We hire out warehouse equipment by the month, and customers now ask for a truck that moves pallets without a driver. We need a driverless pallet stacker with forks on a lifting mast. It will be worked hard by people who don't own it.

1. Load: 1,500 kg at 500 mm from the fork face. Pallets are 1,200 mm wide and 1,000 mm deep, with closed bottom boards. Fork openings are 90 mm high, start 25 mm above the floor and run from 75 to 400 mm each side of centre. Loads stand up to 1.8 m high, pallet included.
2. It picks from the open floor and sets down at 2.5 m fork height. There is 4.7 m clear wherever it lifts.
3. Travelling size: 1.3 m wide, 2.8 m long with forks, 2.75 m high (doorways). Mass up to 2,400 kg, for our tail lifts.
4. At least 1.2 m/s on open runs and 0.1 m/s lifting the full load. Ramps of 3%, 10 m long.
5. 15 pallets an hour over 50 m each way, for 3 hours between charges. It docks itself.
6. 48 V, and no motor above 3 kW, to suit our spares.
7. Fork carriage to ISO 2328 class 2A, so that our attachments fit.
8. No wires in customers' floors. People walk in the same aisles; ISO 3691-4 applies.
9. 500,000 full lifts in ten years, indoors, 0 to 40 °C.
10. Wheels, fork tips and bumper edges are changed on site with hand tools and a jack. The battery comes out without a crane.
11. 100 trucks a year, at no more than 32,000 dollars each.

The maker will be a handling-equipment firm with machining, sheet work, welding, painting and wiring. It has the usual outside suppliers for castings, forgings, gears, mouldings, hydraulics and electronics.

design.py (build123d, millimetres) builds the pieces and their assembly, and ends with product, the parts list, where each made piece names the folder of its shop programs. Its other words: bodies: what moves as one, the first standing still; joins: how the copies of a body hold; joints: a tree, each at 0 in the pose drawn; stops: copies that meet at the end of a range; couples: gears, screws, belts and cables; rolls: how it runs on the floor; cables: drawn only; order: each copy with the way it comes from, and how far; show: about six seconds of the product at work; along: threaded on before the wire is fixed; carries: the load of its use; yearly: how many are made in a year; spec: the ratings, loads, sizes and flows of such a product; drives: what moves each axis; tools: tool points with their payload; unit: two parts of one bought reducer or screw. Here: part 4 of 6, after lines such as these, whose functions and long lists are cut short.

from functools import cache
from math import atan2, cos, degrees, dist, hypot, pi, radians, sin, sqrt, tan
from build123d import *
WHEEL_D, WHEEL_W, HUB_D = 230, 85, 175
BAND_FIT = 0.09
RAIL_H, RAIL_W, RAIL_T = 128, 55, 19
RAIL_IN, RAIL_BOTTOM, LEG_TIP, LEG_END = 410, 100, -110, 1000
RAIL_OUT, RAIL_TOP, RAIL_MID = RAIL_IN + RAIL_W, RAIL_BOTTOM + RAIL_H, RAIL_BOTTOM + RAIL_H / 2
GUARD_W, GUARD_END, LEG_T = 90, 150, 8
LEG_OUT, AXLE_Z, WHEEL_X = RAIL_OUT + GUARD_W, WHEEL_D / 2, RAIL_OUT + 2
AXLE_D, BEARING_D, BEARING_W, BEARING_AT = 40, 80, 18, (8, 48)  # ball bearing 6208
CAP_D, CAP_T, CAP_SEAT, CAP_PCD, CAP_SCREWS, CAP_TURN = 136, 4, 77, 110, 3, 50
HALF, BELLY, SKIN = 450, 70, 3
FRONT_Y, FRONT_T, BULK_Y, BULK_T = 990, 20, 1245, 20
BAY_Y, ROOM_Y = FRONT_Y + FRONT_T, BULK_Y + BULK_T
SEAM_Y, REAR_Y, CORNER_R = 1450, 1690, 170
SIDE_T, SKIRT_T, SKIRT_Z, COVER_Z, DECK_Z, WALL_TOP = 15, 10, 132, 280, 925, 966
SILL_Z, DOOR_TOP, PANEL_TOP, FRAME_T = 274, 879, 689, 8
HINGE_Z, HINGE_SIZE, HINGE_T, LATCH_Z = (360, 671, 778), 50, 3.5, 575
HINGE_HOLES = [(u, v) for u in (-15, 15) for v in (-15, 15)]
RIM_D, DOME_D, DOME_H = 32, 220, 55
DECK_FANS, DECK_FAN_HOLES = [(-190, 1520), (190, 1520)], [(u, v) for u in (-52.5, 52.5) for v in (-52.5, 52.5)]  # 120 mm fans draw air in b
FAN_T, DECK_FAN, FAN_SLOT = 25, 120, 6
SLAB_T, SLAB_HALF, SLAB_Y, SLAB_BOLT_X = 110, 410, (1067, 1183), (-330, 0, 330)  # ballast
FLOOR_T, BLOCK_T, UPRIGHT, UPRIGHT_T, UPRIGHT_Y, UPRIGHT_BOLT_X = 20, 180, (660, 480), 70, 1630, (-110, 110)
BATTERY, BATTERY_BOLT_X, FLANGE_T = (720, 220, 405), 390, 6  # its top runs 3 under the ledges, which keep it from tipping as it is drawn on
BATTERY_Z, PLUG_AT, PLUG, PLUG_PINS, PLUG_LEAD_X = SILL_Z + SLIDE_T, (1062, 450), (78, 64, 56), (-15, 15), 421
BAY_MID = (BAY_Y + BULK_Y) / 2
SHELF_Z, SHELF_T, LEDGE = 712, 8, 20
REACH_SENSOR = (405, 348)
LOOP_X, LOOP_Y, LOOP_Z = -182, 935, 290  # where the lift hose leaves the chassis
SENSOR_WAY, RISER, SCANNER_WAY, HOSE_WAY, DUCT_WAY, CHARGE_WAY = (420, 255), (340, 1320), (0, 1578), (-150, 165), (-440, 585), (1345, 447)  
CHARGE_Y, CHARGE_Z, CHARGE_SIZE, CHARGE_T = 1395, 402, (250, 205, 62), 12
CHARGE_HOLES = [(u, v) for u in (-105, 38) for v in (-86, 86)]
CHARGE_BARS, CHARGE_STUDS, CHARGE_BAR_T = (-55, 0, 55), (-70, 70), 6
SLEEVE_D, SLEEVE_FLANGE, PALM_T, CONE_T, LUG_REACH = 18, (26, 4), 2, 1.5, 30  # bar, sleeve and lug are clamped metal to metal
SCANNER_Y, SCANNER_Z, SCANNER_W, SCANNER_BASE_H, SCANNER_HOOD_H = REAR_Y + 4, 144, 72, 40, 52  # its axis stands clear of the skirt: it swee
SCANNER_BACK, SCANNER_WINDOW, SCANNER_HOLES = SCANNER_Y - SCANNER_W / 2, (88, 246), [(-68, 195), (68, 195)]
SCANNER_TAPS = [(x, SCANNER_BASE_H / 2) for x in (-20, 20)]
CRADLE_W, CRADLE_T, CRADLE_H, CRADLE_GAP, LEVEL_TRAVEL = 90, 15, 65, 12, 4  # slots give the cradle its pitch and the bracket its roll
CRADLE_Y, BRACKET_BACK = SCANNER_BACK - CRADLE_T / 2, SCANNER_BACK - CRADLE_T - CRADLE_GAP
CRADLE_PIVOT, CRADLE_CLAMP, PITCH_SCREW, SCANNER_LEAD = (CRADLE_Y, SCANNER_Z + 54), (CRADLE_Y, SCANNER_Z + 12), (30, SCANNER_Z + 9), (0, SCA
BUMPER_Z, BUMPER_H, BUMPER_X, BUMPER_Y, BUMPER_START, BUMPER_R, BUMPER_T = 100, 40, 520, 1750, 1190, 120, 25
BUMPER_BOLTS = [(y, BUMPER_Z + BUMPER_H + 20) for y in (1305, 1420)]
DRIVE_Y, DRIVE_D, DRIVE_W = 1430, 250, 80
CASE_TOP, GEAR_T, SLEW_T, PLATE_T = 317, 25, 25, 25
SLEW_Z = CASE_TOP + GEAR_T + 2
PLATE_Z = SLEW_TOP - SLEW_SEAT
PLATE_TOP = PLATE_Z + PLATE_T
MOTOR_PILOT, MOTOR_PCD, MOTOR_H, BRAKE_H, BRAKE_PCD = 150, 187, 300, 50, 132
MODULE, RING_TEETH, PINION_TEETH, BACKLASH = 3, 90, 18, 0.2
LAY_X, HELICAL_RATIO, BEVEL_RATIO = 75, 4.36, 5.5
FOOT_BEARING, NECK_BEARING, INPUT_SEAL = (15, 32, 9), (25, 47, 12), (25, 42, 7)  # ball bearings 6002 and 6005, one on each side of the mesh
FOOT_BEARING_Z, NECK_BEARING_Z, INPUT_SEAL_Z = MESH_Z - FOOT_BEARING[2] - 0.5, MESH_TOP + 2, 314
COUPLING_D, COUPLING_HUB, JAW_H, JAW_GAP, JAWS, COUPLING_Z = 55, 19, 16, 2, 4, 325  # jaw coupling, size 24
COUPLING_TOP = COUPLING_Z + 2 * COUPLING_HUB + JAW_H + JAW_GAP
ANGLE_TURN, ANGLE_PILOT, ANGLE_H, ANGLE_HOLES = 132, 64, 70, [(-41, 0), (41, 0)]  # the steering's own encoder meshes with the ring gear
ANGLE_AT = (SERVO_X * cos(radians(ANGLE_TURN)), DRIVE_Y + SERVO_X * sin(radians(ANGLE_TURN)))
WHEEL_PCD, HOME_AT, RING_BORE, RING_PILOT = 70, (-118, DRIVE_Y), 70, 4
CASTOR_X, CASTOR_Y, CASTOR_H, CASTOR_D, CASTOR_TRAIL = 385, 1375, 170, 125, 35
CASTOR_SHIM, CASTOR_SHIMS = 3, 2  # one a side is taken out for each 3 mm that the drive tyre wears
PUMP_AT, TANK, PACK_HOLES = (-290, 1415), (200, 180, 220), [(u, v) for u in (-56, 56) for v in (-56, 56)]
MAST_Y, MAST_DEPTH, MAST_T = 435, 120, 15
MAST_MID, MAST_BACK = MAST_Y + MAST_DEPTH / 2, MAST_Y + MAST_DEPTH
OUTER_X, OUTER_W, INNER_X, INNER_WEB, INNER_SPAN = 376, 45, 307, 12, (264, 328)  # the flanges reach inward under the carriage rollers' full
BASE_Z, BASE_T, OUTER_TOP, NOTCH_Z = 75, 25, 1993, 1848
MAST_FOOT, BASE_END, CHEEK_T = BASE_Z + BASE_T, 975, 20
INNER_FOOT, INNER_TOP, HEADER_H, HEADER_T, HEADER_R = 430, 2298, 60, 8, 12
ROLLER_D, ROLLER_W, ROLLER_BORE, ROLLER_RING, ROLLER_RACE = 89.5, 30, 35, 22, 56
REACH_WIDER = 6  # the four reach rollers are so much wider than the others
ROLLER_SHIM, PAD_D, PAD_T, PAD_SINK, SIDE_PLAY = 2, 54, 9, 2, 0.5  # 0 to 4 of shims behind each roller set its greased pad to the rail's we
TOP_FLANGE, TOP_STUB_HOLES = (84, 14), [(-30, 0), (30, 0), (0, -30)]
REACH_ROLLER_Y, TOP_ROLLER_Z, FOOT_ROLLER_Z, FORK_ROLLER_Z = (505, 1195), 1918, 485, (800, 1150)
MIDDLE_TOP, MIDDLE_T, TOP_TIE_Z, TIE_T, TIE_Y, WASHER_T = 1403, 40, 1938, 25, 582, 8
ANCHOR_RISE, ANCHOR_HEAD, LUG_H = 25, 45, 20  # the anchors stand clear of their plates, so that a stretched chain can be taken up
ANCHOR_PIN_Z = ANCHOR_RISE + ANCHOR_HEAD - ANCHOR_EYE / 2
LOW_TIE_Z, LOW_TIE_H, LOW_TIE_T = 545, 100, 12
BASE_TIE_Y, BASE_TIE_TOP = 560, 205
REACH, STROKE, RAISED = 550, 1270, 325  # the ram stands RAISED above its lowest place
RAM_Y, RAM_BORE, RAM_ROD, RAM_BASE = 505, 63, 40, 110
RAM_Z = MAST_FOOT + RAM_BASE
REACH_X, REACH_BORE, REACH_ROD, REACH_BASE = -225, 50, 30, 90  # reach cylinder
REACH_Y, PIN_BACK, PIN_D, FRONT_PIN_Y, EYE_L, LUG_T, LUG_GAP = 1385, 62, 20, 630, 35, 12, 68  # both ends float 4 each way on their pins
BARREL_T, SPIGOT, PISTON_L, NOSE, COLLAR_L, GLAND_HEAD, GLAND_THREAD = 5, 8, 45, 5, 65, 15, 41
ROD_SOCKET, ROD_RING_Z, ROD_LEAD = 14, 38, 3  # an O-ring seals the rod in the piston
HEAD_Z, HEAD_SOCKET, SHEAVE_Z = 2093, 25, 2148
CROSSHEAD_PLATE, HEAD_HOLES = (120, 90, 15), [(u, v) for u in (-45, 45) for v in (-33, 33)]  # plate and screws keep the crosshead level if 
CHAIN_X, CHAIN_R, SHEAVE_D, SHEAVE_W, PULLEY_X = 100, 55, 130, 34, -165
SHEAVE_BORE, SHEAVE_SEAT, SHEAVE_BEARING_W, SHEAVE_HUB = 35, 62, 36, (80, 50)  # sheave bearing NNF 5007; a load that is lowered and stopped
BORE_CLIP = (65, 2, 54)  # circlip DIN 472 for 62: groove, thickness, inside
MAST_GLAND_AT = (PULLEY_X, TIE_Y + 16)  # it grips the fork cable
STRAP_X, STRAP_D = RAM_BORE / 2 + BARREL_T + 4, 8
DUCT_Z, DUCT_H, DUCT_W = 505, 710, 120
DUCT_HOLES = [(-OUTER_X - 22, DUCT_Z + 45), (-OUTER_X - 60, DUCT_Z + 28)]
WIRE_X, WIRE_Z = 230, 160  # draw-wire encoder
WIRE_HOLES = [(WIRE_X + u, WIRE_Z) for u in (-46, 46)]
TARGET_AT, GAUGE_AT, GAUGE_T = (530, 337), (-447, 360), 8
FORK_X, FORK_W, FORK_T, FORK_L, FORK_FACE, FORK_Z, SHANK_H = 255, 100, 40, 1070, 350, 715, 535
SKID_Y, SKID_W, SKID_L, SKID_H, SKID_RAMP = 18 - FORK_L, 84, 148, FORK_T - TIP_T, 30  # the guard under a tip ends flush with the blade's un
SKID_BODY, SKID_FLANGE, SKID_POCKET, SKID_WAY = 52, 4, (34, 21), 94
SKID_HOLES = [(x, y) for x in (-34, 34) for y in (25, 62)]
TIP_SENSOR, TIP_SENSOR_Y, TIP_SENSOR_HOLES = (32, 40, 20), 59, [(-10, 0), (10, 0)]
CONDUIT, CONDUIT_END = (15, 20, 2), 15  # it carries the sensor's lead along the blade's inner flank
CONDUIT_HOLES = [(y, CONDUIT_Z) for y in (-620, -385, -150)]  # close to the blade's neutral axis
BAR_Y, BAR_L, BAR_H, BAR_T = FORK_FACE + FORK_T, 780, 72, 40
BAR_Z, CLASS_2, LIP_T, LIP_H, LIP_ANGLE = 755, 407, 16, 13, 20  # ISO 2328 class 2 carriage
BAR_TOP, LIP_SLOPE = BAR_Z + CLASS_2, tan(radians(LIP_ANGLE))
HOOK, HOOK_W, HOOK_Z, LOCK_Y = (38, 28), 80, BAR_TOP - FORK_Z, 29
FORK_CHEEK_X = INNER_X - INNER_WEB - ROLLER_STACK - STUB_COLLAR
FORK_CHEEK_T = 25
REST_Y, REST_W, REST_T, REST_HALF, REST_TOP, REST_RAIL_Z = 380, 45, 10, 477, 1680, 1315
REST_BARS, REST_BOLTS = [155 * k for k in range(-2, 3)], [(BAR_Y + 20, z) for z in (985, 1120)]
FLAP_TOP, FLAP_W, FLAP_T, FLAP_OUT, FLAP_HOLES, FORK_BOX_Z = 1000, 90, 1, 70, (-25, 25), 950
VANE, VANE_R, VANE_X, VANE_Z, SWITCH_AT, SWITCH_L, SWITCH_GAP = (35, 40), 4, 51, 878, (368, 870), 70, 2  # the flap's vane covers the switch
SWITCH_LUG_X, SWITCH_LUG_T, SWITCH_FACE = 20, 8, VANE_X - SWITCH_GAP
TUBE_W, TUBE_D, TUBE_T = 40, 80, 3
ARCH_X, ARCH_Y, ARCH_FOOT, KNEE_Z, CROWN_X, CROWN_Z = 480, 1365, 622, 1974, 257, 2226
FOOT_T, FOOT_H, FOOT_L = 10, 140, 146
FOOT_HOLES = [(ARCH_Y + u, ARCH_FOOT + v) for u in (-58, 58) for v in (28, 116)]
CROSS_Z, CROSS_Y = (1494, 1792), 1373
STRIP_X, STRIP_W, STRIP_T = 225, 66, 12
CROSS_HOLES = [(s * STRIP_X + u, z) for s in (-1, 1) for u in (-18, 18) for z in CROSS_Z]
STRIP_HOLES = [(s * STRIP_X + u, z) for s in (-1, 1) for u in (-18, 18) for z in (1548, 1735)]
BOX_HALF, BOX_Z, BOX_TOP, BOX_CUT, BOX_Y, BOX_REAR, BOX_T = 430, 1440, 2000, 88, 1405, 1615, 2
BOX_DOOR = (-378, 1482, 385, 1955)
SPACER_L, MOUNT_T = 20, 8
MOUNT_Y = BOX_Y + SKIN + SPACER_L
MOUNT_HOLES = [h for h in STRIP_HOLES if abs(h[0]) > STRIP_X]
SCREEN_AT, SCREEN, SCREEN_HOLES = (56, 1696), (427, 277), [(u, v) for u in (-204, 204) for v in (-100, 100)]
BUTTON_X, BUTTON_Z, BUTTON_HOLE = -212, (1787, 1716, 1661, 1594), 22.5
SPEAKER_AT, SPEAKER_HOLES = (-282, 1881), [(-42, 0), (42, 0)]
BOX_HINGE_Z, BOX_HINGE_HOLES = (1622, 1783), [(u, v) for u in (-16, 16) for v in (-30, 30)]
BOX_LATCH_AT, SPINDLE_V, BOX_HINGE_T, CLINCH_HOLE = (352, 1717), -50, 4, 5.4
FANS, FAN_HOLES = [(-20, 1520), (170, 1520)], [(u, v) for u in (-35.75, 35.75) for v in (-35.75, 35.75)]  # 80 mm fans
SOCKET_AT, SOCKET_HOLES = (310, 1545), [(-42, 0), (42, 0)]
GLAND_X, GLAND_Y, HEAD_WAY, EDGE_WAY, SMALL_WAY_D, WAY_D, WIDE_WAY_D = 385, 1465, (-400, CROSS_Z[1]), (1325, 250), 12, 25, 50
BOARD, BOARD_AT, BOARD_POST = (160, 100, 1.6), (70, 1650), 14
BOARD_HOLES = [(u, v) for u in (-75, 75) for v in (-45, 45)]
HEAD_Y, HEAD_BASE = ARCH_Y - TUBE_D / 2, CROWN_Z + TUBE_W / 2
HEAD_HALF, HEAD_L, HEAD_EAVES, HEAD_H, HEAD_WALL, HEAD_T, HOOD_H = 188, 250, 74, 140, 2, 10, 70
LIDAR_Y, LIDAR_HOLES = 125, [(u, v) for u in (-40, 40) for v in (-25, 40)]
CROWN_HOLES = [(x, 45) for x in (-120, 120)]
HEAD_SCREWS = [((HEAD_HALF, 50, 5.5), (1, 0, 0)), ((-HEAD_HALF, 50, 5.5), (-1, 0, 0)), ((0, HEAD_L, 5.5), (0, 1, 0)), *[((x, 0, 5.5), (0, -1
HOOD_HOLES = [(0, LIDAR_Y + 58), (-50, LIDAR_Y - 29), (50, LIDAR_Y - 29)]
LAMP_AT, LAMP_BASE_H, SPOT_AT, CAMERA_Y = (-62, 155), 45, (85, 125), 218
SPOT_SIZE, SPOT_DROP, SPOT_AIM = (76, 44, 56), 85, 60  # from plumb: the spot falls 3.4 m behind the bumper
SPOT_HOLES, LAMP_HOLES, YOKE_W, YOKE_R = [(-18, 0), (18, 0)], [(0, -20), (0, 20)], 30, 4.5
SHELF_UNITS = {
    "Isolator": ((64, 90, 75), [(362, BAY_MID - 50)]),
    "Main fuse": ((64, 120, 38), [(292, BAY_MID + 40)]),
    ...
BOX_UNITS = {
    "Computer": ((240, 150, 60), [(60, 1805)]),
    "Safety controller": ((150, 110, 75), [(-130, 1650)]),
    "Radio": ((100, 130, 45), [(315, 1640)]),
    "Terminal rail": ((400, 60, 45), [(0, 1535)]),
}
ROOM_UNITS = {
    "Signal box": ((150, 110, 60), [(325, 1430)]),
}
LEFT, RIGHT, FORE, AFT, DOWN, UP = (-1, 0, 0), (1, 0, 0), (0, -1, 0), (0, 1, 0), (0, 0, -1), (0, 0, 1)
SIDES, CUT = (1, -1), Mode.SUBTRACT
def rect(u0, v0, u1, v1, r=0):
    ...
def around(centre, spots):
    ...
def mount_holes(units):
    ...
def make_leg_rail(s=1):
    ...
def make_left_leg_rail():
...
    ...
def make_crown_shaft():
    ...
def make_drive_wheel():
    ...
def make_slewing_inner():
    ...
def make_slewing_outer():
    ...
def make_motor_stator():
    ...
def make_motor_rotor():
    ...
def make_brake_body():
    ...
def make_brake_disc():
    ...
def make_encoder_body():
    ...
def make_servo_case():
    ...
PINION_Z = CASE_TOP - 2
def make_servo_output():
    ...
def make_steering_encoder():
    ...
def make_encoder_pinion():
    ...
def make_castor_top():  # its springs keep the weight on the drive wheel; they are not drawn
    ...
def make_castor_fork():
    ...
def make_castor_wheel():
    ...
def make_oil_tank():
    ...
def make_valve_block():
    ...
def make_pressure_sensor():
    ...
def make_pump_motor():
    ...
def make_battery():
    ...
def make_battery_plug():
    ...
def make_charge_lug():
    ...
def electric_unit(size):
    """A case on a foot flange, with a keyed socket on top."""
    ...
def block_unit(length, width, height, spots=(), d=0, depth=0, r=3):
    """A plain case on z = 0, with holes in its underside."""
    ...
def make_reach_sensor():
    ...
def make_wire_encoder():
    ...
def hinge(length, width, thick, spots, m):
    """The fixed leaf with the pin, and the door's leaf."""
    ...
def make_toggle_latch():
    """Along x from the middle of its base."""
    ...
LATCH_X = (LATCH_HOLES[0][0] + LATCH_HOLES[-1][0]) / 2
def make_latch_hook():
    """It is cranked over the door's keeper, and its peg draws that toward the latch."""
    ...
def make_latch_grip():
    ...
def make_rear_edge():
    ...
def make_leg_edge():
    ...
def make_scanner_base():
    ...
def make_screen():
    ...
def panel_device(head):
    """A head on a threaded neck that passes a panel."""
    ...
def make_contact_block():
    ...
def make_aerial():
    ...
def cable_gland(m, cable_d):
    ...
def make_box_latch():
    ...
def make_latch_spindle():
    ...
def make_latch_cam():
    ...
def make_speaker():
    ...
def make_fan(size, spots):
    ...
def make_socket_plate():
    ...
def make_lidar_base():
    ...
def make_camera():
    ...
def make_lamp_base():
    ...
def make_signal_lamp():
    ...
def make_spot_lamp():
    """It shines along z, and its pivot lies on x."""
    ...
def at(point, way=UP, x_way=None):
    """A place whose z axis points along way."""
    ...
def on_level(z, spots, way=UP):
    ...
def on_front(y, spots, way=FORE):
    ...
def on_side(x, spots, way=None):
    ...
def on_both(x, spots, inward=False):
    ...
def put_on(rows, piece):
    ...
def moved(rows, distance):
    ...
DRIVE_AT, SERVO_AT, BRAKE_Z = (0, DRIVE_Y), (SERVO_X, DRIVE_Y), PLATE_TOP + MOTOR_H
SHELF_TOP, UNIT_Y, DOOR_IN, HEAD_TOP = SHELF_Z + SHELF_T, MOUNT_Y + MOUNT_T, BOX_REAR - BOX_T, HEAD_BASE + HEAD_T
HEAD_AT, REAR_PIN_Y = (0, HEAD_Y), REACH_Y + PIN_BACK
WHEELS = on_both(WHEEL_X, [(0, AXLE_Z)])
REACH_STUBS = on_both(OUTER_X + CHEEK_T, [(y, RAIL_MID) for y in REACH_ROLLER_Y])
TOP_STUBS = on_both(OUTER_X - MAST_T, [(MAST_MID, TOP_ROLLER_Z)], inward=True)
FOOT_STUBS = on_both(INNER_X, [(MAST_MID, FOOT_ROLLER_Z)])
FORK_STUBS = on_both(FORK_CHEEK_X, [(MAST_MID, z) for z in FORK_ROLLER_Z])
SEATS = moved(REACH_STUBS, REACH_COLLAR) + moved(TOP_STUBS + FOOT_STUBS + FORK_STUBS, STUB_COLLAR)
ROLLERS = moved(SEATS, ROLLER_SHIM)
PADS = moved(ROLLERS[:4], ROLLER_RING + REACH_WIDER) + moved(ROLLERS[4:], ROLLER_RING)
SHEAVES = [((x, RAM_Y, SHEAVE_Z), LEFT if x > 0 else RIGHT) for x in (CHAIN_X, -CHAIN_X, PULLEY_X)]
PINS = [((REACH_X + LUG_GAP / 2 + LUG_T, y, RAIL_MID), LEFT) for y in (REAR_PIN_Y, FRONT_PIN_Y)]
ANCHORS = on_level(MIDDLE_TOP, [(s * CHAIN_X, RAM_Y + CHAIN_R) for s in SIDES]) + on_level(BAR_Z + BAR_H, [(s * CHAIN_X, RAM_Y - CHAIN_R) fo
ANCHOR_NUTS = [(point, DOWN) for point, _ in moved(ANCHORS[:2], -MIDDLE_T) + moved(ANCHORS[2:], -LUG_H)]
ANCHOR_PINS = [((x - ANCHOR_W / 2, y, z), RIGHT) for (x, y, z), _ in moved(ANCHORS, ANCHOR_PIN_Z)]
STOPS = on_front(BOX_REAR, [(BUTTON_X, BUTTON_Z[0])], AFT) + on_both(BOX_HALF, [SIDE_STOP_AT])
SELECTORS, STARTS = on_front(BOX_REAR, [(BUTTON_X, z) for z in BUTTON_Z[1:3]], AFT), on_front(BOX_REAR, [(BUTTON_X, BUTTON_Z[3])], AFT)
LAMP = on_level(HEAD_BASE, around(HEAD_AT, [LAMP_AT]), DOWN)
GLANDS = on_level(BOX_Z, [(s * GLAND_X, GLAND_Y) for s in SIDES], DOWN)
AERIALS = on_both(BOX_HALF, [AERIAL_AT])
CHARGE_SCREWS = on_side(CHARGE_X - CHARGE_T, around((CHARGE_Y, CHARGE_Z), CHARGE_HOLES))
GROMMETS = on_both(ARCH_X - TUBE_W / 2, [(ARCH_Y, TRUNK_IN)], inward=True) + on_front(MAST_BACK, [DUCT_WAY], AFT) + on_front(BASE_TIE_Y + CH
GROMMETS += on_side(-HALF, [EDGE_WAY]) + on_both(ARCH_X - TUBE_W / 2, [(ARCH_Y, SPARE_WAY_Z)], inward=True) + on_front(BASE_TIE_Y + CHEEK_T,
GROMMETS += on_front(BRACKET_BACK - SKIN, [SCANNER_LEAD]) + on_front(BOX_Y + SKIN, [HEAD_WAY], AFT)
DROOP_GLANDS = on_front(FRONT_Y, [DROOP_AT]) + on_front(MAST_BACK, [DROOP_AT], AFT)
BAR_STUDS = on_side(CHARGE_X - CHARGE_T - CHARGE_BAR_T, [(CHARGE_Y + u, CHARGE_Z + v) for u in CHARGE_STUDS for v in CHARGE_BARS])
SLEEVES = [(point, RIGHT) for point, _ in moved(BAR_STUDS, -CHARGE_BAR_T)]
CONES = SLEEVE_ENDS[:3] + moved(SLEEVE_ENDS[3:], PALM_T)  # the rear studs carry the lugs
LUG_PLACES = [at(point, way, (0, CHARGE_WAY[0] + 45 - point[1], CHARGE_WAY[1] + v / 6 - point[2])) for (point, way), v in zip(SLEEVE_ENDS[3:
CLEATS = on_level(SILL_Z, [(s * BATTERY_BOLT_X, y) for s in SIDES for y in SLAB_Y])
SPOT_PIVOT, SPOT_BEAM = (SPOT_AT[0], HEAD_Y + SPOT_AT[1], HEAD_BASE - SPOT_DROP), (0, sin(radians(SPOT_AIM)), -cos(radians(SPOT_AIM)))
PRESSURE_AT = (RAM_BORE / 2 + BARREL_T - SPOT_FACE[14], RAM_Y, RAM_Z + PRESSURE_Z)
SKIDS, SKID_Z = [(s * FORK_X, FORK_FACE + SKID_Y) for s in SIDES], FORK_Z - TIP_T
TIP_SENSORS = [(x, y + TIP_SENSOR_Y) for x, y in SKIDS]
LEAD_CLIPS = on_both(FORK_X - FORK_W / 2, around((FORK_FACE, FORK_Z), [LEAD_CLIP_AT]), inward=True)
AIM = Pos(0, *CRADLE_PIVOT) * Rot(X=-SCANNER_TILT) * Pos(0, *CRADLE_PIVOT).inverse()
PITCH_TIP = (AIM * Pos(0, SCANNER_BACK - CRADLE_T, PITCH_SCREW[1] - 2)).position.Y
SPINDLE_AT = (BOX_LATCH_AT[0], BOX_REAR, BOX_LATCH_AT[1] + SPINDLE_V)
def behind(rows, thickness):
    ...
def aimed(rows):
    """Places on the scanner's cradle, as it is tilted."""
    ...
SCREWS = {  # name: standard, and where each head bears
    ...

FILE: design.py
    "Deck fan screw": ("ISO7380 M4x12", on_level(DECK_Z + SKIN, [h for fan in DECK_FANS for h in around(fan, DECK_FAN_HOLES)])),
    "Charge plate screw": ("ISO4762 M6x85", moved(CHARGE_SCREWS, 1.6)),
    "Charge stud": ("ISO10642 M6x35", BAR_STUDS),
    "Scanner screw": ("ISO4762 M4x20", aimed(on_front(SCANNER_BACK - CRADLE_T, around((0, SCANNER_Z), SCANNER_TAPS)))),
    "Cradle screw": ("ISO4762 M5x12", aimed(on_both(CRADLE_W / 2 + SKIN, [CRADLE_PIVOT, CRADLE_CLAMP]))),
    "Pitch screw": ("ISO4762 M5x25", on_front(PITCH_TIP - 25, [PITCH_SCREW])),
    "Scanner bracket screw": ("ISO7380 M5x20", on_front(REAR_Y, SCANNER_HOLES, AFT)),
    "Bumper screw": ("ISO4762 M10x16", on_both(HALF + 4, BUMPER_BOLTS)),
    "Foot screw": ("ISO4762 M10x25", on_both(HALF + FOOT_T, FOOT_HOLES)),
    "Cross bar screw": ("ISO4762 M8x12", on_front(CROSS_Y + TUBE_W / 2 - TUBE_T, CROSS_HOLES)),
    "Strip screw": ("ISO7380 M6x25", on_front(BOX_Y - STRIP_T, STRIP_HOLES)),
    "Mount screw": ("ISO4762 M6x16", on_front(UNIT_Y, MOUNT_HOLES, AFT)),
    "Box unit screw": ("ISO4762 M5x12", on_front(UNIT_Y + 4, mount_holes(BOX_UNITS), AFT)),
    "Board screw": ("ISO4762 M3x6", on_front(MOUNT_Y + BOARD_POST + BOARD[2], around(BOARD_AT, BOARD_HOLES), AFT)),
    "Screen screw": ("ISO4762 M4x6", on_front(DOOR_IN, around(SCREEN_AT, SCREEN_HOLES))),
    "Box latch screw": ("ISO4762 M4x6", on_front(DOOR_IN, around(BOX_LATCH_AT, [(0, -68), (0, 68)]))),
    "Speaker screw": ("ISO7380 M4x8", on_front(BOX_REAR, around(SPEAKER_AT, SPEAKER_HOLES), AFT)),
    "Box hinge screw": ("ISO7380 M4x12", on_front(BOX_REAR + BOX_HINGE_T, box_hinge_holes(1) + box_hinge_holes(-1), AFT)),
    "Fan screw": ("ISO7380 M4x10", on_level(BOX_Z, [h for fan in FANS for h in around(fan, FAN_HOLES)], DOWN)),
    "Socket screw": ("ISO7380 M4x10", on_level(BOX_Z - 4, around(SOCKET_AT, SOCKET_HOLES), DOWN)),
    "Crown screw": ("ISO4762 M6x12", on_level(HEAD_BASE - TUBE_T, around(HEAD_AT, CROWN_HOLES), DOWN)),
    "Lidar screw": ("ISO10642 M6x20", on_level(HEAD_BASE, around((0, HEAD_Y + LIDAR_Y), LIDAR_HOLES), DOWN)),
    "Camera screw": ("ISO4762 M4x16", on_level(HEAD_BASE, [(x, HEAD_Y + CAMERA_Y) for x in (-10, 10)], DOWN)),
    "Spot screw": ("ISO4762 M6x12", on_level(HEAD_BASE - SKIN, around(HEAD_AT, around(SPOT_AT, SPOT_HOLES)), DOWN)),
    "Yoke screw": ("ISO4762 M6x12", [row for s in SIDES for row in on_side(SPOT_PIVOT[0] + s * (SPOT_SIZE[0] / 2 + SKIN), [SPOT_PIVOT[1:]], (s, 0, 0))]),
    "Lamp screw": ("ISO4762 M4x20", on_level(HEAD_TOP, around(HEAD_AT, around(LAMP_AT, LAMP_HOLES)))),

    "Head cover screw": ("ISO7380 M4x12", [((x, HEAD_Y + y, HEAD_BASE + z), way) for (x, y, z), way in HEAD_SCREWS]),
    "Post screw": ("ISO7380 M4x10", on_level(HEAD_BASE + HEAD_H - HEAD_WALL, around(HEAD_AT, HOOD_HOLES), DOWN)),
    "Hood screw": ("ISO10642 M4x12", on_level(HEAD_BASE + HEAD_H + HOOD_H + 4, around(HEAD_AT, HOOD_HOLES))),
    "Ram screw": ("ISO4017 M12x35", on_level(BASE_Z - WASHER_T, [(0, RAM_Y)], DOWN)),
    "Top stub screw": ("ISO4762 M10x30", on_both(OUTER_X, around((MAST_MID, TOP_ROLLER_Z), TOP_STUB_HOLES))),
    "Pad screw": ("ISO10642 M8x25", moved(PADS, PAD_T - PAD_SINK)),
    "Target screw": ("ISO4762 M6x12", on_side(OUTER_X + CHEEK_T + SKIN, around(TARGET_AT, [(28, -18), (28, 18)]))),
    "Junction screw": ("ISO7380 M6x12", on_front(MAST_Y, DUCT_HOLES)),
    "Gauge screw": ("ISO4762 M4x16", on_front(MAST_Y + 15 + GAUGE_T, around(GAUGE_AT, [(-25, 0), (25, 0)]), AFT)),
    "Wire encoder screw": ("ISO4762 M5x12", on_front(BASE_TIE_Y + CHEEK_T + 4, WIRE_HOLES, AFT)),
    "Wire screw": ("ISO4762 M6x12", on_front(MAST_BACK + LOW_TIE_T, [(WIRE_X, LOW_TIE_Z + LOW_TIE_H / 2)], AFT)),
    "Reach piston screw": ("ISO4762 M16x40", on_front(REACH_Y - SPIGOT - 18, [(REACH_X, RAIL_MID)], AFT)),
    "Ram piston screw": ("ISO4762 M16x40", on_level(RAM_Z + RAISED + SPIGOT + 18, [(0, RAM_Y)], DOWN)),
    "Ram head screw": ("ISO4762 M8x25", on_level(INNER_TOP - HEADER_H - CROSSHEAD_PLATE[2], around((0, RAM_Y), HEAD_HOLES), DOWN)),
    "Rod set screw": ("ISO4026 M8x12", on_front(RAM_Y - RAM_ROD / 2 - 12, [(0, HEAD_Z + HEAD_SOCKET / 2)])),
    "Fork lock screw": ("ISO4017 M10x50", on_level(BAR_TOP + HOOK[1], [(s * FORK_X, BAR_Y + LOCK_Y) for s in SIDES])),
    "Tip screw": ("ISO7380 M6x16", on_level(SKID_Z - SKID_FLANGE, [h for skid in SKIDS for h in around(skid, SKID_HOLES)], DOWN)),
    "Tip sensor screw": ("ISO10642 M3x10", on_level(SKID_Z - SKID_H + 0.5, [h for sensor in TIP_SENSORS for h in around(sensor, TIP_SENSOR_HOLES)], DOWN)),
    "Conduit screw": ("ISO7380 M5x10", on_both(FORK_X - FORK_W / 2 - CONDUIT[2], around((FORK_FACE, FORK_Z), CONDUIT_HOLES), inward=True)),
    "Lead clip screw": ("ISO7380 M5x10", moved(LEAD_CLIPS, 1)),
    "Backrest screw": ("ISO4017 M12x30", on_both(BAR_L / 2 + REST_T, REST_BOLTS)),
    "Fork junction screw": ("ISO7380 M4x25", on_front(FLAP_POST_Y + 33, [(x, FORK_BOX_Z) for x in FLAP_HOLES], AFT)),
    "Flap screw": ("ISO7380 M5x10", on_level(FLAP_TOP + FLAP_T, [(x, FLAP_POST_Y + 7.5) for x in FLAP_HOLES])),
}


def screws(name):
    standard, rows = SCREWS[name]
    return put_on(rows, screw(standard))


def units(table, name):
    size, places = table[name]
    unit = electric_unit(size)
    return [(at((u, UNIT_Y, v), AFT, LEFT) if table is BOX_UNITS else Pos(u, v, SHELF_TOP if table is SHELF_UNITS else PLATE_TOP)) * unit for u, v in places]


def both(place, piece):
    """A piece on the right, and the same piece turned half round on the left."""
    x, y, z = place
    return [Pos(x, y, z) * piece, Pos(-x, y, z) * Rot(Z=180) * piece]


def plates(x, thickness, piece):
    """A flat piece with its inner face on x, right and left."""
    return [Pos(X=x) * piece, Pos(X=-x - thickness) * piece]


if __name__ == "__main__":
    drive, ram, head = Pos(0, DRIVE_Y), Pos(0, RAM_Y, RAM_Z) * Rot(Z=180), Pos(0, HEAD_Y, HEAD_BASE)
    reach = at((REACH_X, REACH_Y, RAIL_MID), FORE, UP)
    ram_top, reach_top = ram * Pos(Z=barrel_length(STROKE)), reach * Pos(Z=barrel_length(REACH))
    charge = at((-HALF, CHARGE_Y, CHARGE_Z), LEFT)
    forks = [Pos(s * FORK_X, FORK_FACE, FORK_Z) for s in SIDES]
    castors = [Pos(s * CASTOR_X, CASTOR_Y) for s in SIDES]
    wheel_inner, wheel_outer = bearing_rings(AXLE_D, BEARING_D, BEARING_W)
    sheave_inner, sheave_outer = bearing_rings(SHEAVE_BORE, SHEAVE_SEAT, SHEAVE_BEARING_W)
    wheel_seats = [row for wheel in WHEELS for z in BEARING_AT for row in moved([wheel], z)]
    (roller_inner, roller_outer), (reach_inner, reach_outer) = roller_rings(), roller_rings(REACH_WIDER)
    (foot_inner, foot_outer), (neck_inner, neck_outer) = bearing_rings(*FOOT_BEARING), bearing_rings(*NECK_BEARING)
    leg_cover, leg_end, carriage_bar = make_leg_cover(), make_leg_end(), make_carriage_bar()
    cylinder_lug, rod_lug, slab, ledge, ballast_block = make_cylinder_lug(), make_rod_lug(), make_ballast_slab(), make_ledge(), make_ballast_block()
    rafter, rest_bar, cross_bar, charge_bar, fan, strip = make_arch_rafter(), make_backrest_bar(), make_cross_bar(), make_charge_bar(), make_fan(80, FAN_HOLES), make_box_strip()
    castor_shim, charge_lug, anchor_clip, spot = make_castor_shim(), make_charge_lug(), make_anchor_clip(), at(SPOT_PIVOT, SPOT_BEAM)
    (door_hinge, door_leaf), (box_hinge, box_leaf) = hinge(HINGE_SIZE, HINGE_SIZE, HINGE_T, HINGE_HOLES, 5), hinge(92, 56, BOX_HINGE_T, BOX_HINGE_HOLES, 4)
    spindle = at(SPINDLE_AT, AFT, LEFT)
    switch = round_part(rect(0, 0, 12, SWITCH_L))
    lugs_x = [REACH_X + s * (LUG_GAP + LUG_T) / 2 for s in SIDES]

    assembly = Compound(children=[
        at((RAIL_OUT, LEG_TIP, RAIL_MID), AFT, DOWN) * make_leg_rail(),  # Leg rail-1
        at((-RAIL_OUT, LEG_TIP, RAIL_MID), AFT, UP) * make_left_leg_rail(),  # Left leg rail-1
        *[Pos(s * (RAIL_IN + RAIL_W / 2), 0, RAIL_BOTTOM - 15) * make_axle_block() for s in SIDES],  # Axle block
        *plates(RAIL_OUT, GUARD_W, make_wheel_guard()),  # Wheel guard
        *both((RAIL_OUT, (GUARD_END + LEG_END - LEG_T) / 2, 0), leg_cover),  # Leg cover
        *both((RAIL_OUT, (GUARD_END + LEG_END - LEG_T) / 2, 0), make_leg_floor()),  # Leg floor
        *both((RAIL_OUT, LEG_END - LEG_T / 2, 0), leg_end),  # Leg end
        Pos() * make_front_wall(),  # Front wall-1
        Pos() * make_bulkhead(),  # Bulkhead-1
        Pos(Z=LOOP_Z) * make_loop_bracket(),  # Loop bracket-1
        Pos(Z=BELLY) * make_bay_floor(),  # Bay floor-1
        *[Pos(Z=RAIL_TOP) * sill for sill in plates(HALF - FRAME_T, FRAME_T, make_sill())],  # Sill
        Pos(HALF - FRAME_T, 0, DOOR_TOP) * make_door_header(),  # Door header-1
        Pos(-HALF, 0, PANEL_TOP) * make_side_panel(),  # Side panel-1
        *[Pos(0, y, SHELF_Z) * ledge for y in (BAY_Y + LEDGE / 2, BULK_Y - LEDGE / 2)],  # Ledge
        Pos(X=HALF - SIDE_T) * make_side_plate(),  # Side plate-1
        Pos(X=-HALF) * make_left_side_plate(),  # Left side plate-1
        Pos() * make_skirt(),  # Skirt-1
        Pos(Z=PLATE_Z) * make_drive_plate(),  # Drive plate-1
        *[Pos(s * CASTOR_X, CASTOR_Y, CASTOR_H + CASTOR_SHIMS * CASTOR_SHIM + FLOOR_T * (s < 0)) * Rot(Y=90 - 90 * s) * make_castor_plate() for s in SIDES],  # Castor plate
        *[Pos(x, REAR_PIN_Y, RAIL_MID) * cylinder_lug for x in lugs_x],  # Cylinder lug
        *[Pos(Y=y) * slab for y in SLAB_Y],  # Ballast slab
        *[Pos(Z=PLATE_Z - BLOCK_T / 2) * Rot(Y=turn) * ballast_block for turn in (0, 180)],  # Ballast block
        Pos(0, UPRIGHT_Y, PLATE_TOP) * make_rear_ballast(),  # Rear ballast-1
        *put_on(moved(WHEELS, RAIL_OUT - WHEEL_X), make_stub_axle()),  # Stub axle
        *put_on(wheel_seats, wheel_inner),  # Wheel bearing inner
        *put_on(wheel_seats, wheel_outer),  # Wheel bearing outer
        *put_on(moved(WHEELS, BEARING_AT[0] + BEARING_W), make_wheel_spacer()),  # Wheel spacer
        *put_on(moved(WHEELS, BEARING_AT[1] + BEARING_W), circlip(AXLE_D)),  # Wheel circlip
        *put_on(WHEELS, make_wheel_hub()),  # Wheel hub
        *put_on(WHEELS, make_tyre()),  # Tyre
        *put_on(WHEELS, ring(HUB_D - BAND_FIT, HUB_D + 5.95, WHEEL_W)),  # Tyre band
        *put_on(moved(WHEELS, CAP_SEAT), make_hub_cap()),  # Hub cap
        *[place * make_castor_top() for place in castors],  # Castor top
        *[place * Pos(Z=CASTOR_H + k * CASTOR_SHIM) * castor_shim for k in range(CASTOR_SHIMS) for place in castors],  # Castor shim
        *[place * make_castor_fork() for place in castors],  # Castor fork
        *[place * at((0, CASTOR_TRAIL, CASTOR_D / 2), RIGHT) * make_castor_wheel() for place in castors],  # Castor wheel
        drive * make_gear_case(),  # Gear case-1
        drive * make_input_pinion(),  # Input pinion-1
        drive * Pos(Z=FOOT_BEARING_Z) * foot_inner,  # Foot bearing inner-1
        drive * Pos(Z=FOOT_BEARING_Z) * foot_outer,  # Foot bearing outer-1
        drive * Pos(Z=NECK_BEARING_Z) * neck_inner,  # Neck bearing inner-1
        drive * Pos(Z=NECK_BEARING_Z) * neck_outer,  # Neck bearing outer-1
        drive * ring(*INPUT_SEAL, INPUT_SEAL_Z),  # Input seal-1
        *put_on(on_level(COUPLING_Z, [DRIVE_AT]) + on_level(COUPLING_TOP, [DRIVE_AT], DOWN), make_coupling_hub()),  # Coupling hub
        drive * Pos(Z=COUPLING_Z + COUPLING_HUB) * make_coupling_spider(),  # Coupling spider-1
        drive * Pos(X=LAY_X) * make_lay_gear(),  # Lay gear-1
        drive * Pos(Z=DRIVE_Z) * make_crown_shaft(),  # Crown shaft-1
        drive * Pos(Z=DRIVE_Z) * make_drive_wheel(),  # Drive wheel-1
        drive * Pos(Z=CASE_TOP) * make_ring_gear(),  # Ring gear-1
        drive * Pos(Z=SLEW_Z) * make_slewing_inner(),  # Slewing inner-1
        drive * Pos(Z=SLEW_Z) * make_slewing_outer(),  # Slewing outer-1
        drive * Pos(Z=PLATE_TOP) * make_motor_stator(),  # Motor stator-1
        drive * Pos(Z=PLATE_TOP) * make_motor_rotor(),  # Motor rotor-1
        drive * Pos(Z=BRAKE_Z) * make_brake_body(),  # Brake body-1
        drive * Pos(Z=BRAKE_Z) * make_brake_disc(),  # Brake disc-1
        drive * Pos(Z=BRAKE_Z + BRAKE_H) * make_encoder_body(),  # Encoder body-1
        drive * Pos(Z=BRAKE_Z + BRAKE_H) * ring(12, 24, 32),  # Encoder hub-1
        Pos(*SERVO_AT, PLATE_TOP) * make_servo_case(),  # Servo case-1
        Pos(*SERVO_AT, PLATE_TOP) * Rot(Z=180 / PINION_TEETH) * make_servo_output(),  # Servo output-1
        Pos(*SERVO_AT, PINION_Z) * Rot(Z=180 / PINION_TEETH) * make_steering_pinion(),  # Steering pinion-1
        Pos(*SERVO_AT, PINION_Z - 2) * ring(6.6, 28, 2),  # Pinion washer-1
        Pos(*ANGLE_AT, PLATE_TOP) * make_steering_encoder(),  # Steering encoder-1
        Pos(*ANGLE_AT, PLATE_TOP) * Rot(Z=ANGLE_TURN + 180 / PINION_TEETH) * make_encoder_pinion(),  # Encoder pinion-1
        Pos(*HOME_AT, SLEW_Z) * switch,  # Home switch-1
        *put_on(on_level(PLATE_TOP, [HOME_AT]) + on_side(SWITCH_LUG_X, [SWITCH_AT], LEFT), nut(12, 6)),  # Switch nut
        Pos(*PUMP_AT, PLATE_TOP) * make_oil_tank(),  # Oil tank-1
        Pos(*PUMP_AT, PLATE_TOP + TANK[2]) * make_valve_block(),  # Valve block-1
        Pos(*PUMP_AT, PLATE_TOP + TANK[2] + 70) * make_pump_motor(),  # Pump motor-1
        *put_on(on_level(SILL_Z, [(0, y) for y in SLAB_Y]), make_slide_strip()),  # Slide strip
        *put_on(CLEATS, make_battery_cleat()),  # Battery cleat
        Pos(0, BAY_MID, BATTERY_Z) * make_battery(),  # Battery-1
        Pos(BATTERY[0] / 2, *PLUG_AT) * make_battery_plug(),  # Battery plug-1
        Pos(Z=SHELF_Z) * make_power_shelf(),  # Power shelf-1
        *units(SHELF_UNITS, "Isolator"),  # Isolator
        *units(SHELF_UNITS, "Main fuse"),  # Main fuse
        *units(SHELF_UNITS, "Contactor"),  # Contactor
        *units(SHELF_UNITS, "Precharge resistor"),  # Precharge resistor
        *units(SHELF_UNITS, "Steering fuse"),  # Steering fuse
        *units(SHELF_UNITS, "Traction controller"),  # Traction controller
        *units(SHELF_UNITS, "Pump controller"),  # Pump controller
        *units(SHELF_UNITS, "Steering driver"),  # Steering driver
        *units(SHELF_UNITS, "Converter"),  # Converter
        *units(BOX_UNITS, "Computer"),  # Computer
        *units(BOX_UNITS, "Safety controller"),  # Safety controller
        *units(BOX_UNITS, "Radio"),  # Radio
        *units(BOX_UNITS, "Terminal rail"),  # Terminal rail
        *units(ROOM_UNITS, "Signal box"),  # Signal box
        Pos() * make_battery_door(),  # Battery door-1
        *[at((HALF, ROOM_Y, z), RIGHT) * door_hinge for z in HINGE_Z],  # Door hinge
        *[at((HALF, ROOM_Y, z), RIGHT) * door_leaf for z in HINGE_Z],  # Door leaf
        *put_on(on_side(HALF - SKIN, hinge_holes(-1), LEFT), nut(5, 4.7)),  # Door nut
        at((LATCH_X, FRONT_Y, LATCH_Z), FORE) * make_latch_hook(),  # Latch hook-1
        at((LATCH_X, FRONT_Y, LATCH_Z), FORE) * make_toggle_latch(),  # Toggle latch-1
        at((LATCH_X, FRONT_Y, LATCH_Z), FORE) * make_latch_grip(),  # Latch grip-1
        at((REACH_SENSOR[0], FRONT_Y, REACH_SENSOR[1]), FORE) * make_reach_sensor(),  # Reach sensor-1
        *put_on(on_front(FRONT_Y - 55, around(REACH_SENSOR, [(0, -16), (0, 16)])), block_unit(32, 26, 2)),  # Reach sensor window
        Pos(X=-HALF) * make_vent_panel(),  # Vent panel-1
        Pos(0, LID_Y, WALL_TOP + BOX_T) * Rot(Y=180) * make_lid(),  # Lid-1
        Pos() * make_rear_cover(),  # Rear cover-1
        Pos(Z=DECK_Z - RIM_D / 2) * make_cover_rim(),  # Cover rim-1
        Pos(Z=DECK_Z) * make_cover_deck(),  # Cover deck-1
        drive * Pos(Z=DECK_Z + SKIN) * make_cover_dome(),  # Cover dome-1
        *put_on(on_level(DECK_Z, DECK_FANS, DOWN), make_fan(DECK_FAN, DECK_FAN_HOLES)),  # Deck fan
        charge * make_charge_housing(),  # Charge housing-1
        *put_on(on_side(-HALF - SKIN, around((CHARGE_Y, CHARGE_Z), CHARGE_HOLES)), make_charge_spacer()),  # Charge spacer
        charge * Pos(Z=CHARGE_SIZE[2]) * make_charge_plate(),  # Charge plate-1
        *[charge * Pos(0, v, CHARGE_SIZE[2] + CHARGE_T) * charge_bar for v in CHARGE_BARS],  # Charge bar
        *put_on(SLEEVES, make_charge_sleeve()),  # Charge sleeve
        *[place * charge_lug for place in LUG_PLACES],  # Charge lug
        *put_on(CONES, ring(6.4, 14, CONE_T)),  # Cone washer
        *put_on(moved(CONES, CONE_T), nut(6, 5.2)),  # Charge nut
        *put_on(CHARGE_SCREWS, ring(6.4, 12, 1.6)),  # Charge washer
        *put_on(GROMMETS, grommet(WAY_D)),  # Grommet
        *put_on(on_level(PLATE_Z, [RISER], DOWN) + on_side(-HALF - SKIN, [CHARGE_WAY]), grommet(WIDE_WAY_D)),  # Large grommet
        *put_on(on_front(FRONT_Y, [SENSOR_WAY]) + on_level(HEAD_BASE - SKIN, around(HEAD_AT, [SPOT_AT]), DOWN), grommet(SMALL_WAY_D)),  # Small grommet
        *put_on(DROOP_GLANDS, cable_gland(16, 9)),  # Loop gland
        Pos() * make_scanner_bracket(),  # Scanner bracket-1
        *put_on(on_front(REAR_Y - SKIRT_T - SKIN, SCANNER_HOLES), ring(5.3, 10, 1)),  # Scanner washer
        *put_on(on_front(REAR_Y - SKIRT_T - SKIN - 1, SCANNER_HOLES), nut(5, 4.7)),  # Scanner nut
        *put_on(on_front(BRACKET_BACK - SKIN, [PITCH_SCREW]), nut(5, 4.7)),  # Pitch lock nut
        AIM * make_scanner_cradle(),  # Scanner cradle-1
        AIM * Pos(0, SCANNER_Y, SCANNER_Z) * make_scanner_base(),  # Scanner base-1
        AIM * Pos(0, SCANNER_Y, SCANNER_Z + SCANNER_BASE_H) * round_part([(0, 0), (SCANNER_W - 4, 0), (SCANNER_W - 10, SCANNER_HOOD_H, 4), (0, SCANNER_HOOD_H)]),  # Scanner hood-1
        Pos(Z=BUMPER_Z) * make_bumper_bar(),  # Bumper bar-1
        *both((HALF, (BUMPER_BOLTS[0][0] + BUMPER_BOLTS[1][0]) / 2, BUMPER_BOLTS[0][1]), make_bumper_arm()),  # Bumper arm
        Pos(Z=BUMPER_Z) * make_rear_edge(),  # Rear edge-1
        *both((LEG_OUT, (GUARD_END + LEG_END) / 2, RAIL_BOTTOM + 4), make_leg_edge()),  # Leg edge
        *both((ARCH_X, ARCH_Y, ARCH_FOOT), make_arch_post()),  # Arch post
        *both((ARCH_X, ARCH_Y, KNEE_Z), Rot(Y=-RAFTER_ANGLE) * rafter),  # Arch rafter
        Pos(CROWN_X, ARCH_Y, CROWN_Z) * Rot(Y=-90) * make_arch_crown(),  # Arch crown-1
        *[Pos(0, CROSS_Y, z) * cross_bar for z in CROSS_Z],  # Cross bar
        *plates(HALF, FOOT_T, make_arch_foot()),  # Arch foot
        *[Pos(s * STRIP_X, BOX_Y) * strip for s in SIDES],  # Box strip
        Pos() * make_box_back(),  # Box back-1
        Pos() * make_box_shell(),  # Box shell-1
        Pos(Z=BOX_Z) * make_box_floor(),  # Box floor-1
        Pos() * make_box_frame(),  # Box frame-1
        Pos() * make_door_rebate(),  # Door rebate-1
        Pos() * make_hinge_strip(),  # Hinge strip-1
        Pos() * make_door_stiffener(),  # Door stiffener-1
        Pos() * make_box_door(),  # Box door-1
        *put_on(on_level(BOX_Z + BOX_T, around(SOCKET_AT, SOCKET_HOLES)), round_part([(4, -0.9), (CLINCH_HOLE, -0.9), (CLINCH_HOLE, 0), (7.9, 0), (7.9, 2), (4, 2)])),  # Clinch nut
        *put_on(on_front(BOX_Y + SKIN, STRIP_HOLES, AFT), nut(6, SPACER_L)),  # Hex spacer
        Pos() * make_mounting_plate(),  # Mounting plate-1
        *put_on(on_front(MOUNT_Y, around(BOARD_AT, BOARD_HOLES), AFT), ring(3, 4.2, BOARD_POST)),  # Board post
        at((BOARD_AT[0], MOUNT_Y + BOARD_POST, BOARD_AT[1]), AFT, LEFT) * make_output_board(),  # Output board-1
        at((SCREEN_AT[0], BOX_REAR, SCREEN_AT[1]), AFT) * make_screen(),  # Screen-1
        at((SCREEN_AT[0], BOX_REAR + 6.5, SCREEN_AT[1]), AFT) * block_unit(SCREEN[0] - 66, SCREEN[1] - 66, 1, r=0),  # Screen glass-1
        *put_on(STOPS + STARTS, ring(BUTTON_HOLE, 60, 1.5)),  # Button collar
        *put_on(moved(STOPS, 1.5), panel_device([(29, 0), (29, 14), (40, 16), (40, 28, 8)])),  # Stop button
        *put_on(moved(STARTS, 1.5), panel_device([(29, 0), (29, 12, 3)])),  # Start button

        *put_on(SELECTORS, panel_device([(30, 0), (30, 9), (20, 11), (16, 26, 3)])),  # Selector
        *put_on(behind(STOPS + STARTS + SELECTORS, BOX_T), make_contact_block()),  # Contact block
        *[at(point, way, (0, way[0], 0)) * make_aerial() for point, way in AERIALS],  # Aerial
        *put_on(behind(AERIALS, BOX_T), nut(10, 5)),  # Aerial nut
        *put_on(GLANDS, cable_gland(25, 12)),  # Cable gland
        *put_on(behind(GLANDS, BOX_T), nut(25, 5, 30)),  # Gland nut
        *[at((BOX_DOOR[0], BOX_REAR, z), AFT) * box_hinge for z in BOX_HINGE_Z],  # Box hinge
        *[at((BOX_DOOR[0], BOX_REAR, z), AFT) * box_leaf for z in BOX_HINGE_Z],  # Box leaf
        at((BOX_LATCH_AT[0], BOX_REAR, BOX_LATCH_AT[1]), AFT, LEFT) * make_box_latch(),  # Box latch-1
        spindle * make_latch_spindle(),  # Latch spindle-1
        spindle * make_latch_cam(),  # Latch cam-1
        at((SPEAKER_AT[0], DOOR_IN, SPEAKER_AT[1]), FORE) * make_speaker(),  # Speaker-1
        *put_on(on_level(BOX_Z + BOX_T, FANS), fan),  # Fan
        at((*SOCKET_AT, BOX_Z), DOWN) * make_socket_plate(),  # Socket plate-1
        head * make_head_plate(),  # Head plate-1
        head * make_head_cover(),  # Head cover-1
        head * make_head_front(),  # Head front-1
        head * make_head_roof(),  # Head roof-1
        *[head * Pos(x, y, HEAD_H) * nut(4, HOOD_H, 7) for x, y in HOOD_HOLES],  # Hood post
        head * Pos(Z=HEAD_H + HOOD_H) * make_lidar_hood(),  # Lidar hood-1
        head * Pos(0, LIDAR_Y, HEAD_T) * make_lidar_base(),  # Lidar base-1
        head * Pos(0, LIDAR_Y, HEAD_H + 4) * round_part([(0, 0), (90, 0), (82, 56, 5), (0, 56)]),  # Lidar window-1
        head * Pos(0, CAMERA_Y, HEAD_T) * make_camera(),  # Camera-1
        *put_on(LAMP, make_lamp_base()),  # Lamp base
        *put_on(moved(LAMP, LAMP_BASE_H), make_signal_lamp()),  # Signal lamp
        head * Pos(*SPOT_AT) * make_spot_yoke(),  # Spot yoke-1
        spot * make_spot_lamp(),  # Spot lamp-1
        spot * Pos(Z=SPOT_SIZE[2] / 2) * block_unit(SPOT_SIZE[0] - 10, SPOT_SIZE[1] - 10, 2, r=8),  # Spot lens-1
        reach * make_reach_base(),  # Reach base-1
        reach * make_reach_barrel(),  # Reach barrel-1
        reach_top * make_reach_collar(),  # Reach collar-1
        reach_top * make_reach_gland(),  # Reach gland-1
        reach_top * Pos(Z=25) * o_ring(REACH_BORE - 5, 3),  # Reach gland ring-1
        reach_top * ring(REACH_ROD - 1, 1.2 * REACH_ROD, 6.8, 51.1),  # Reach rod seal-1
        reach_top * wiper(REACH_ROD),  # Reach wiper-1
        reach * Pos(Z=SPIGOT) * make_reach_piston(),  # Reach piston-1
        reach * Pos(Z=SPIGOT) * ring(REACH_BORE - 8, REACH_BORE + 1, 6.8, 22.1),  # Reach piston seal-1
        reach * Pos(Z=SPIGOT) * guide_tape(REACH_BORE),  # Reach guide tape-1
        reach * Pos(Z=SPIGOT + ROD_RING_Z) * o_ring(REACH_ROD, 2.5),  # Reach piston ring-1
        reach * Pos(Z=ROD_SEAT) * make_reach_rod(),  # Reach rod-1
        at((REACH_X, FRONT_PIN_Y, RAIL_MID), FORE, UP) * make_rod_eye(),  # Rod eye-1
        *put_on(PINS, make_cylinder_pin()),  # Cylinder pin
        *put_on(moved(PINS, PIN_GRIP), circlip(PIN_D)),  # Pin circlip
        *[place * at((bore / 2 + BARREL_T, 0, PORT_Z[bore]), RIGHT) * adaptor(16, 22, 11) for place, bore in ((reach, REACH_BORE), (ram, RAM_BORE))],  # Hose adaptor
        reach_top * at((REACH_BORE / 2 + 10, 0, 10), RIGHT) * adaptor(10, 14, 8),  # Small adaptor-1
        ram_top * at((RAM_BORE / 2 + 10, 0, 10), RIGHT) * adaptor(10, 14, 8),  # Breather-1
        Pos(Z=BASE_Z) * make_mast_base(),  # Mast base-1
        Pos(Y=BASE_TIE_Y) * make_base_tie(),  # Base tie-1
        *plates(OUTER_X, CHEEK_T, make_reach_cheek()),  # Reach cheek
        *[Pos(x, FRONT_PIN_Y, RAIL_MID) * rod_lug for x in lugs_x],  # Rod lug
        *both((OUTER_X, MAST_MID, MAST_FOOT), Rot(Z=90) * make_outer_rail()),  # Outer rail
        *[Pos(Y=MAST_MID) * plate for plate in plates(OUTER_X - MAST_T, MAST_T, make_roller_plate())],  # Roller plate
        Pos(Z=TOP_TIE_Z) * make_top_tie(),  # Top tie-1
        Pos(Z=MIDDLE_TOP - MIDDLE_T) * make_middle_tie(),  # Middle tie-1
        Pos(*MAST_GLAND_AT, MIDDLE_TOP) * cable_gland(16, 7),  # Mast gland-1
        Pos(0, STRAP_Y, MIDDLE_TOP) * make_strap_plate(),  # Strap plate-1
        Pos(0, RAM_Y, STRAP_Z) * make_ram_strap(),  # Ram strap-1
        *put_on(on_front(STRAP_Y + 12, [(s * STRAP_X, STRAP_Z) for s in SIDES], AFT), nut(8, 6.8)),  # Strap nut
        *put_on(REACH_STUBS, make_reach_stub()),  # Reach stub
        *put_on(FOOT_STUBS + FORK_STUBS, make_roller_stub()),  # Roller stub
        *[at(point, way, (0, way[0], 0)) * make_top_stub() for point, way in TOP_STUBS],  # Top stub
        *put_on(SEATS, ring(ROLLER_BORE + 0.1, 45, ROLLER_SHIM)),  # Roller shim
        *put_on(ROLLERS[:4], reach_inner),  # Reach roller inner
        *put_on(ROLLERS[:4], reach_outer),  # Reach roller
        *put_on(ROLLERS[4:], roller_inner),  # Roller inner
        *put_on(ROLLERS[4:], roller_outer),  # Roller
        *put_on(PADS, make_thrust_pad()),  # Thrust pad
        at((0, RAM_Y, BASE_Z), DOWN) * make_clamp_washer(),  # Clamp washer-1
        Pos() * make_cable_duct(),  # Cable duct-1
        at((-OUTER_X - DUCT_W / 2, MAST_Y + 5, DUCT_Z + 80), AFT, LEFT) * block_unit(96, 130, 60, [(-OUTER_X - DUCT_W / 2 - x, z - DUCT_Z - 80) for x, z in DUCT_HOLES], 6, 10),  # Junction box-1
        Pos(X=OUTER_X + CHEEK_T) * make_target_plate(),  # Target plate-1
        Pos() * make_gauge_bracket(),  # Gauge bracket-1
        at((GAUGE_AT[0], MAST_Y + 15, GAUGE_AT[1]), FORE) * block_unit(72, 46, 36, [(-25, 0), (25, 0)], 4, 10),  # Pallet gauge-1
        at((WIRE_X, BASE_TIE_Y + CHEEK_T, WIRE_Z), AFT, LEFT) * make_wire_encoder(),  # Wire encoder-1
        ram * make_ram_base(),  # Ram base-1
        at(PRESSURE_AT, RIGHT) * make_pressure_sensor(),  # Pressure sensor-1
        ram * make_ram_barrel(),  # Ram barrel-1
        ram_top * make_ram_collar(),  # Ram collar-1
        ram_top * make_ram_gland(),  # Ram gland-1
        ram_top * wiper(RAM_ROD),  # Ram wiper-1
        ram_top * ring(RAM_ROD - 1.2, 1.2 * RAM_ROD, 6.8, 51.1),  # Ram rod seal-1
        ram_top * Pos(Z=25) * o_ring(RAM_BORE - 5, 3),  # Ram gland ring-1
        ram * Pos(Z=RAISED + SPIGOT) * make_ram_piston(),  # Ram piston-1
        ram * Pos(Z=RAISED + SPIGOT) * ring(RAM_BORE - 8, RAM_BORE + 1, 6.8, 22.1),  # Ram piston seal-1
        ram * Pos(Z=RAISED + SPIGOT) * guide_tape(RAM_BORE),  # Ram guide tape-1
        ram * Pos(Z=RAISED + SPIGOT + ROD_RING_Z) * o_ring(RAM_ROD, 2.5),  # Ram piston ring-1
        ram * Pos(Z=RAISED + ROD_SEAT) * make_ram_rod(),  # Ram rod-1
        *both((INNER_X, MAST_MID, INNER_FOOT), make_inner_rail()),  # Inner rail
        *[Pos(s * INNER_X, MAST_MID, (INNER_FOOT + INNER_TOP) / 2) * Rot(turn, 90 - 90 * s, 0) * make_inner_rail_flange() for s in SIDES for turn in (0, 180)],  # Inner rail flange
        Pos(0, MAST_MID, INNER_TOP - HEADER_H / 2) * make_mast_header(),  # Mast header-1
        *put_on(on_level(INNER_TOP - HEADER_H, [(s * CHAIN_X, RAM_Y) for s in SIDES]), make_chain_keeper()),  # Chain keeper
        Pos(Z=LOW_TIE_Z) * make_low_tie(),  # Low tie-1
        Pos(0, RAM_Y, HEAD_Z) * make_ram_head(),  # Ram head-1
        Pos(0, RAM_Y, INNER_TOP - HEADER_H) * make_crosshead_plate(),  # Crosshead plate-1
        at((0, RAM_Y, SHEAVE_Z), RIGHT) * make_sheave_axle(),  # Sheave axle-1
        *put_on(on_both(32, [(RAM_Y, SHEAVE_Z)]), make_sheave_spacer()),  # Sheave spacer
        at((-CHAIN_X - SHEAVE_BEARING_W / 2, RAM_Y, SHEAVE_Z), LEFT) * make_pulley_spacer(),  # Pulley spacer-1
        *put_on(SHEAVES, make_sheave()),  # Sheave
        *put_on(moved(SHEAVES, -SHEAVE_BEARING_W / 2), sheave_inner),  # Sheave bearing inner
        *put_on(moved(SHEAVES, -SHEAVE_BEARING_W / 2), sheave_outer),  # Sheave bearing outer
        *put_on(moved(SHEAVES, -SHEAVE_BEARING_W / 2 - BORE_CLIP[1]), split_ring(*BORE_CLIP)),  # Bearing circlip
        *put_on([row for x in AXLE_ENDS for row in on_side(x, [(RAM_Y, SHEAVE_Z)])], circlip(SHEAVE_BORE)),  # Sheave circlip
        *put_on(ANCHORS, make_chain_anchor()),  # Chain anchor
        *put_on(moved(ANCHORS, ANCHOR_PIN_Z), make_chain_end()),  # Chain end
        *put_on(ANCHOR_PINS, make_anchor_pin()),  # Anchor pin
        *put_on(moved(ANCHOR_PINS, PIN_CLIP_Z), anchor_clip),  # Anchor clip
        *put_on(ANCHOR_NUTS, nut(16, 14.8)),  # Anchor nut
        *put_on(ANCHORS, nut(16, 8)),  # Anchor lock nut
        *[Pos(0, BAR_Y, z) * Rot(Y=turn) * carriage_bar for z, turn in ((BAR_TOP, 0), (BAR_Z, 180))],  # Carriage bar
        *plates(BAR_L / 2 - 20, 20, make_carriage_end()),  # Carriage end
        *plates(FORK_CHEEK_X - FORK_CHEEK_T, FORK_CHEEK_T, make_carriage_cheek()),  # Carriage cheek
        *put_on(moved(ANCHORS[2:], -LUG_H), make_chain_lug()),  # Chain lug
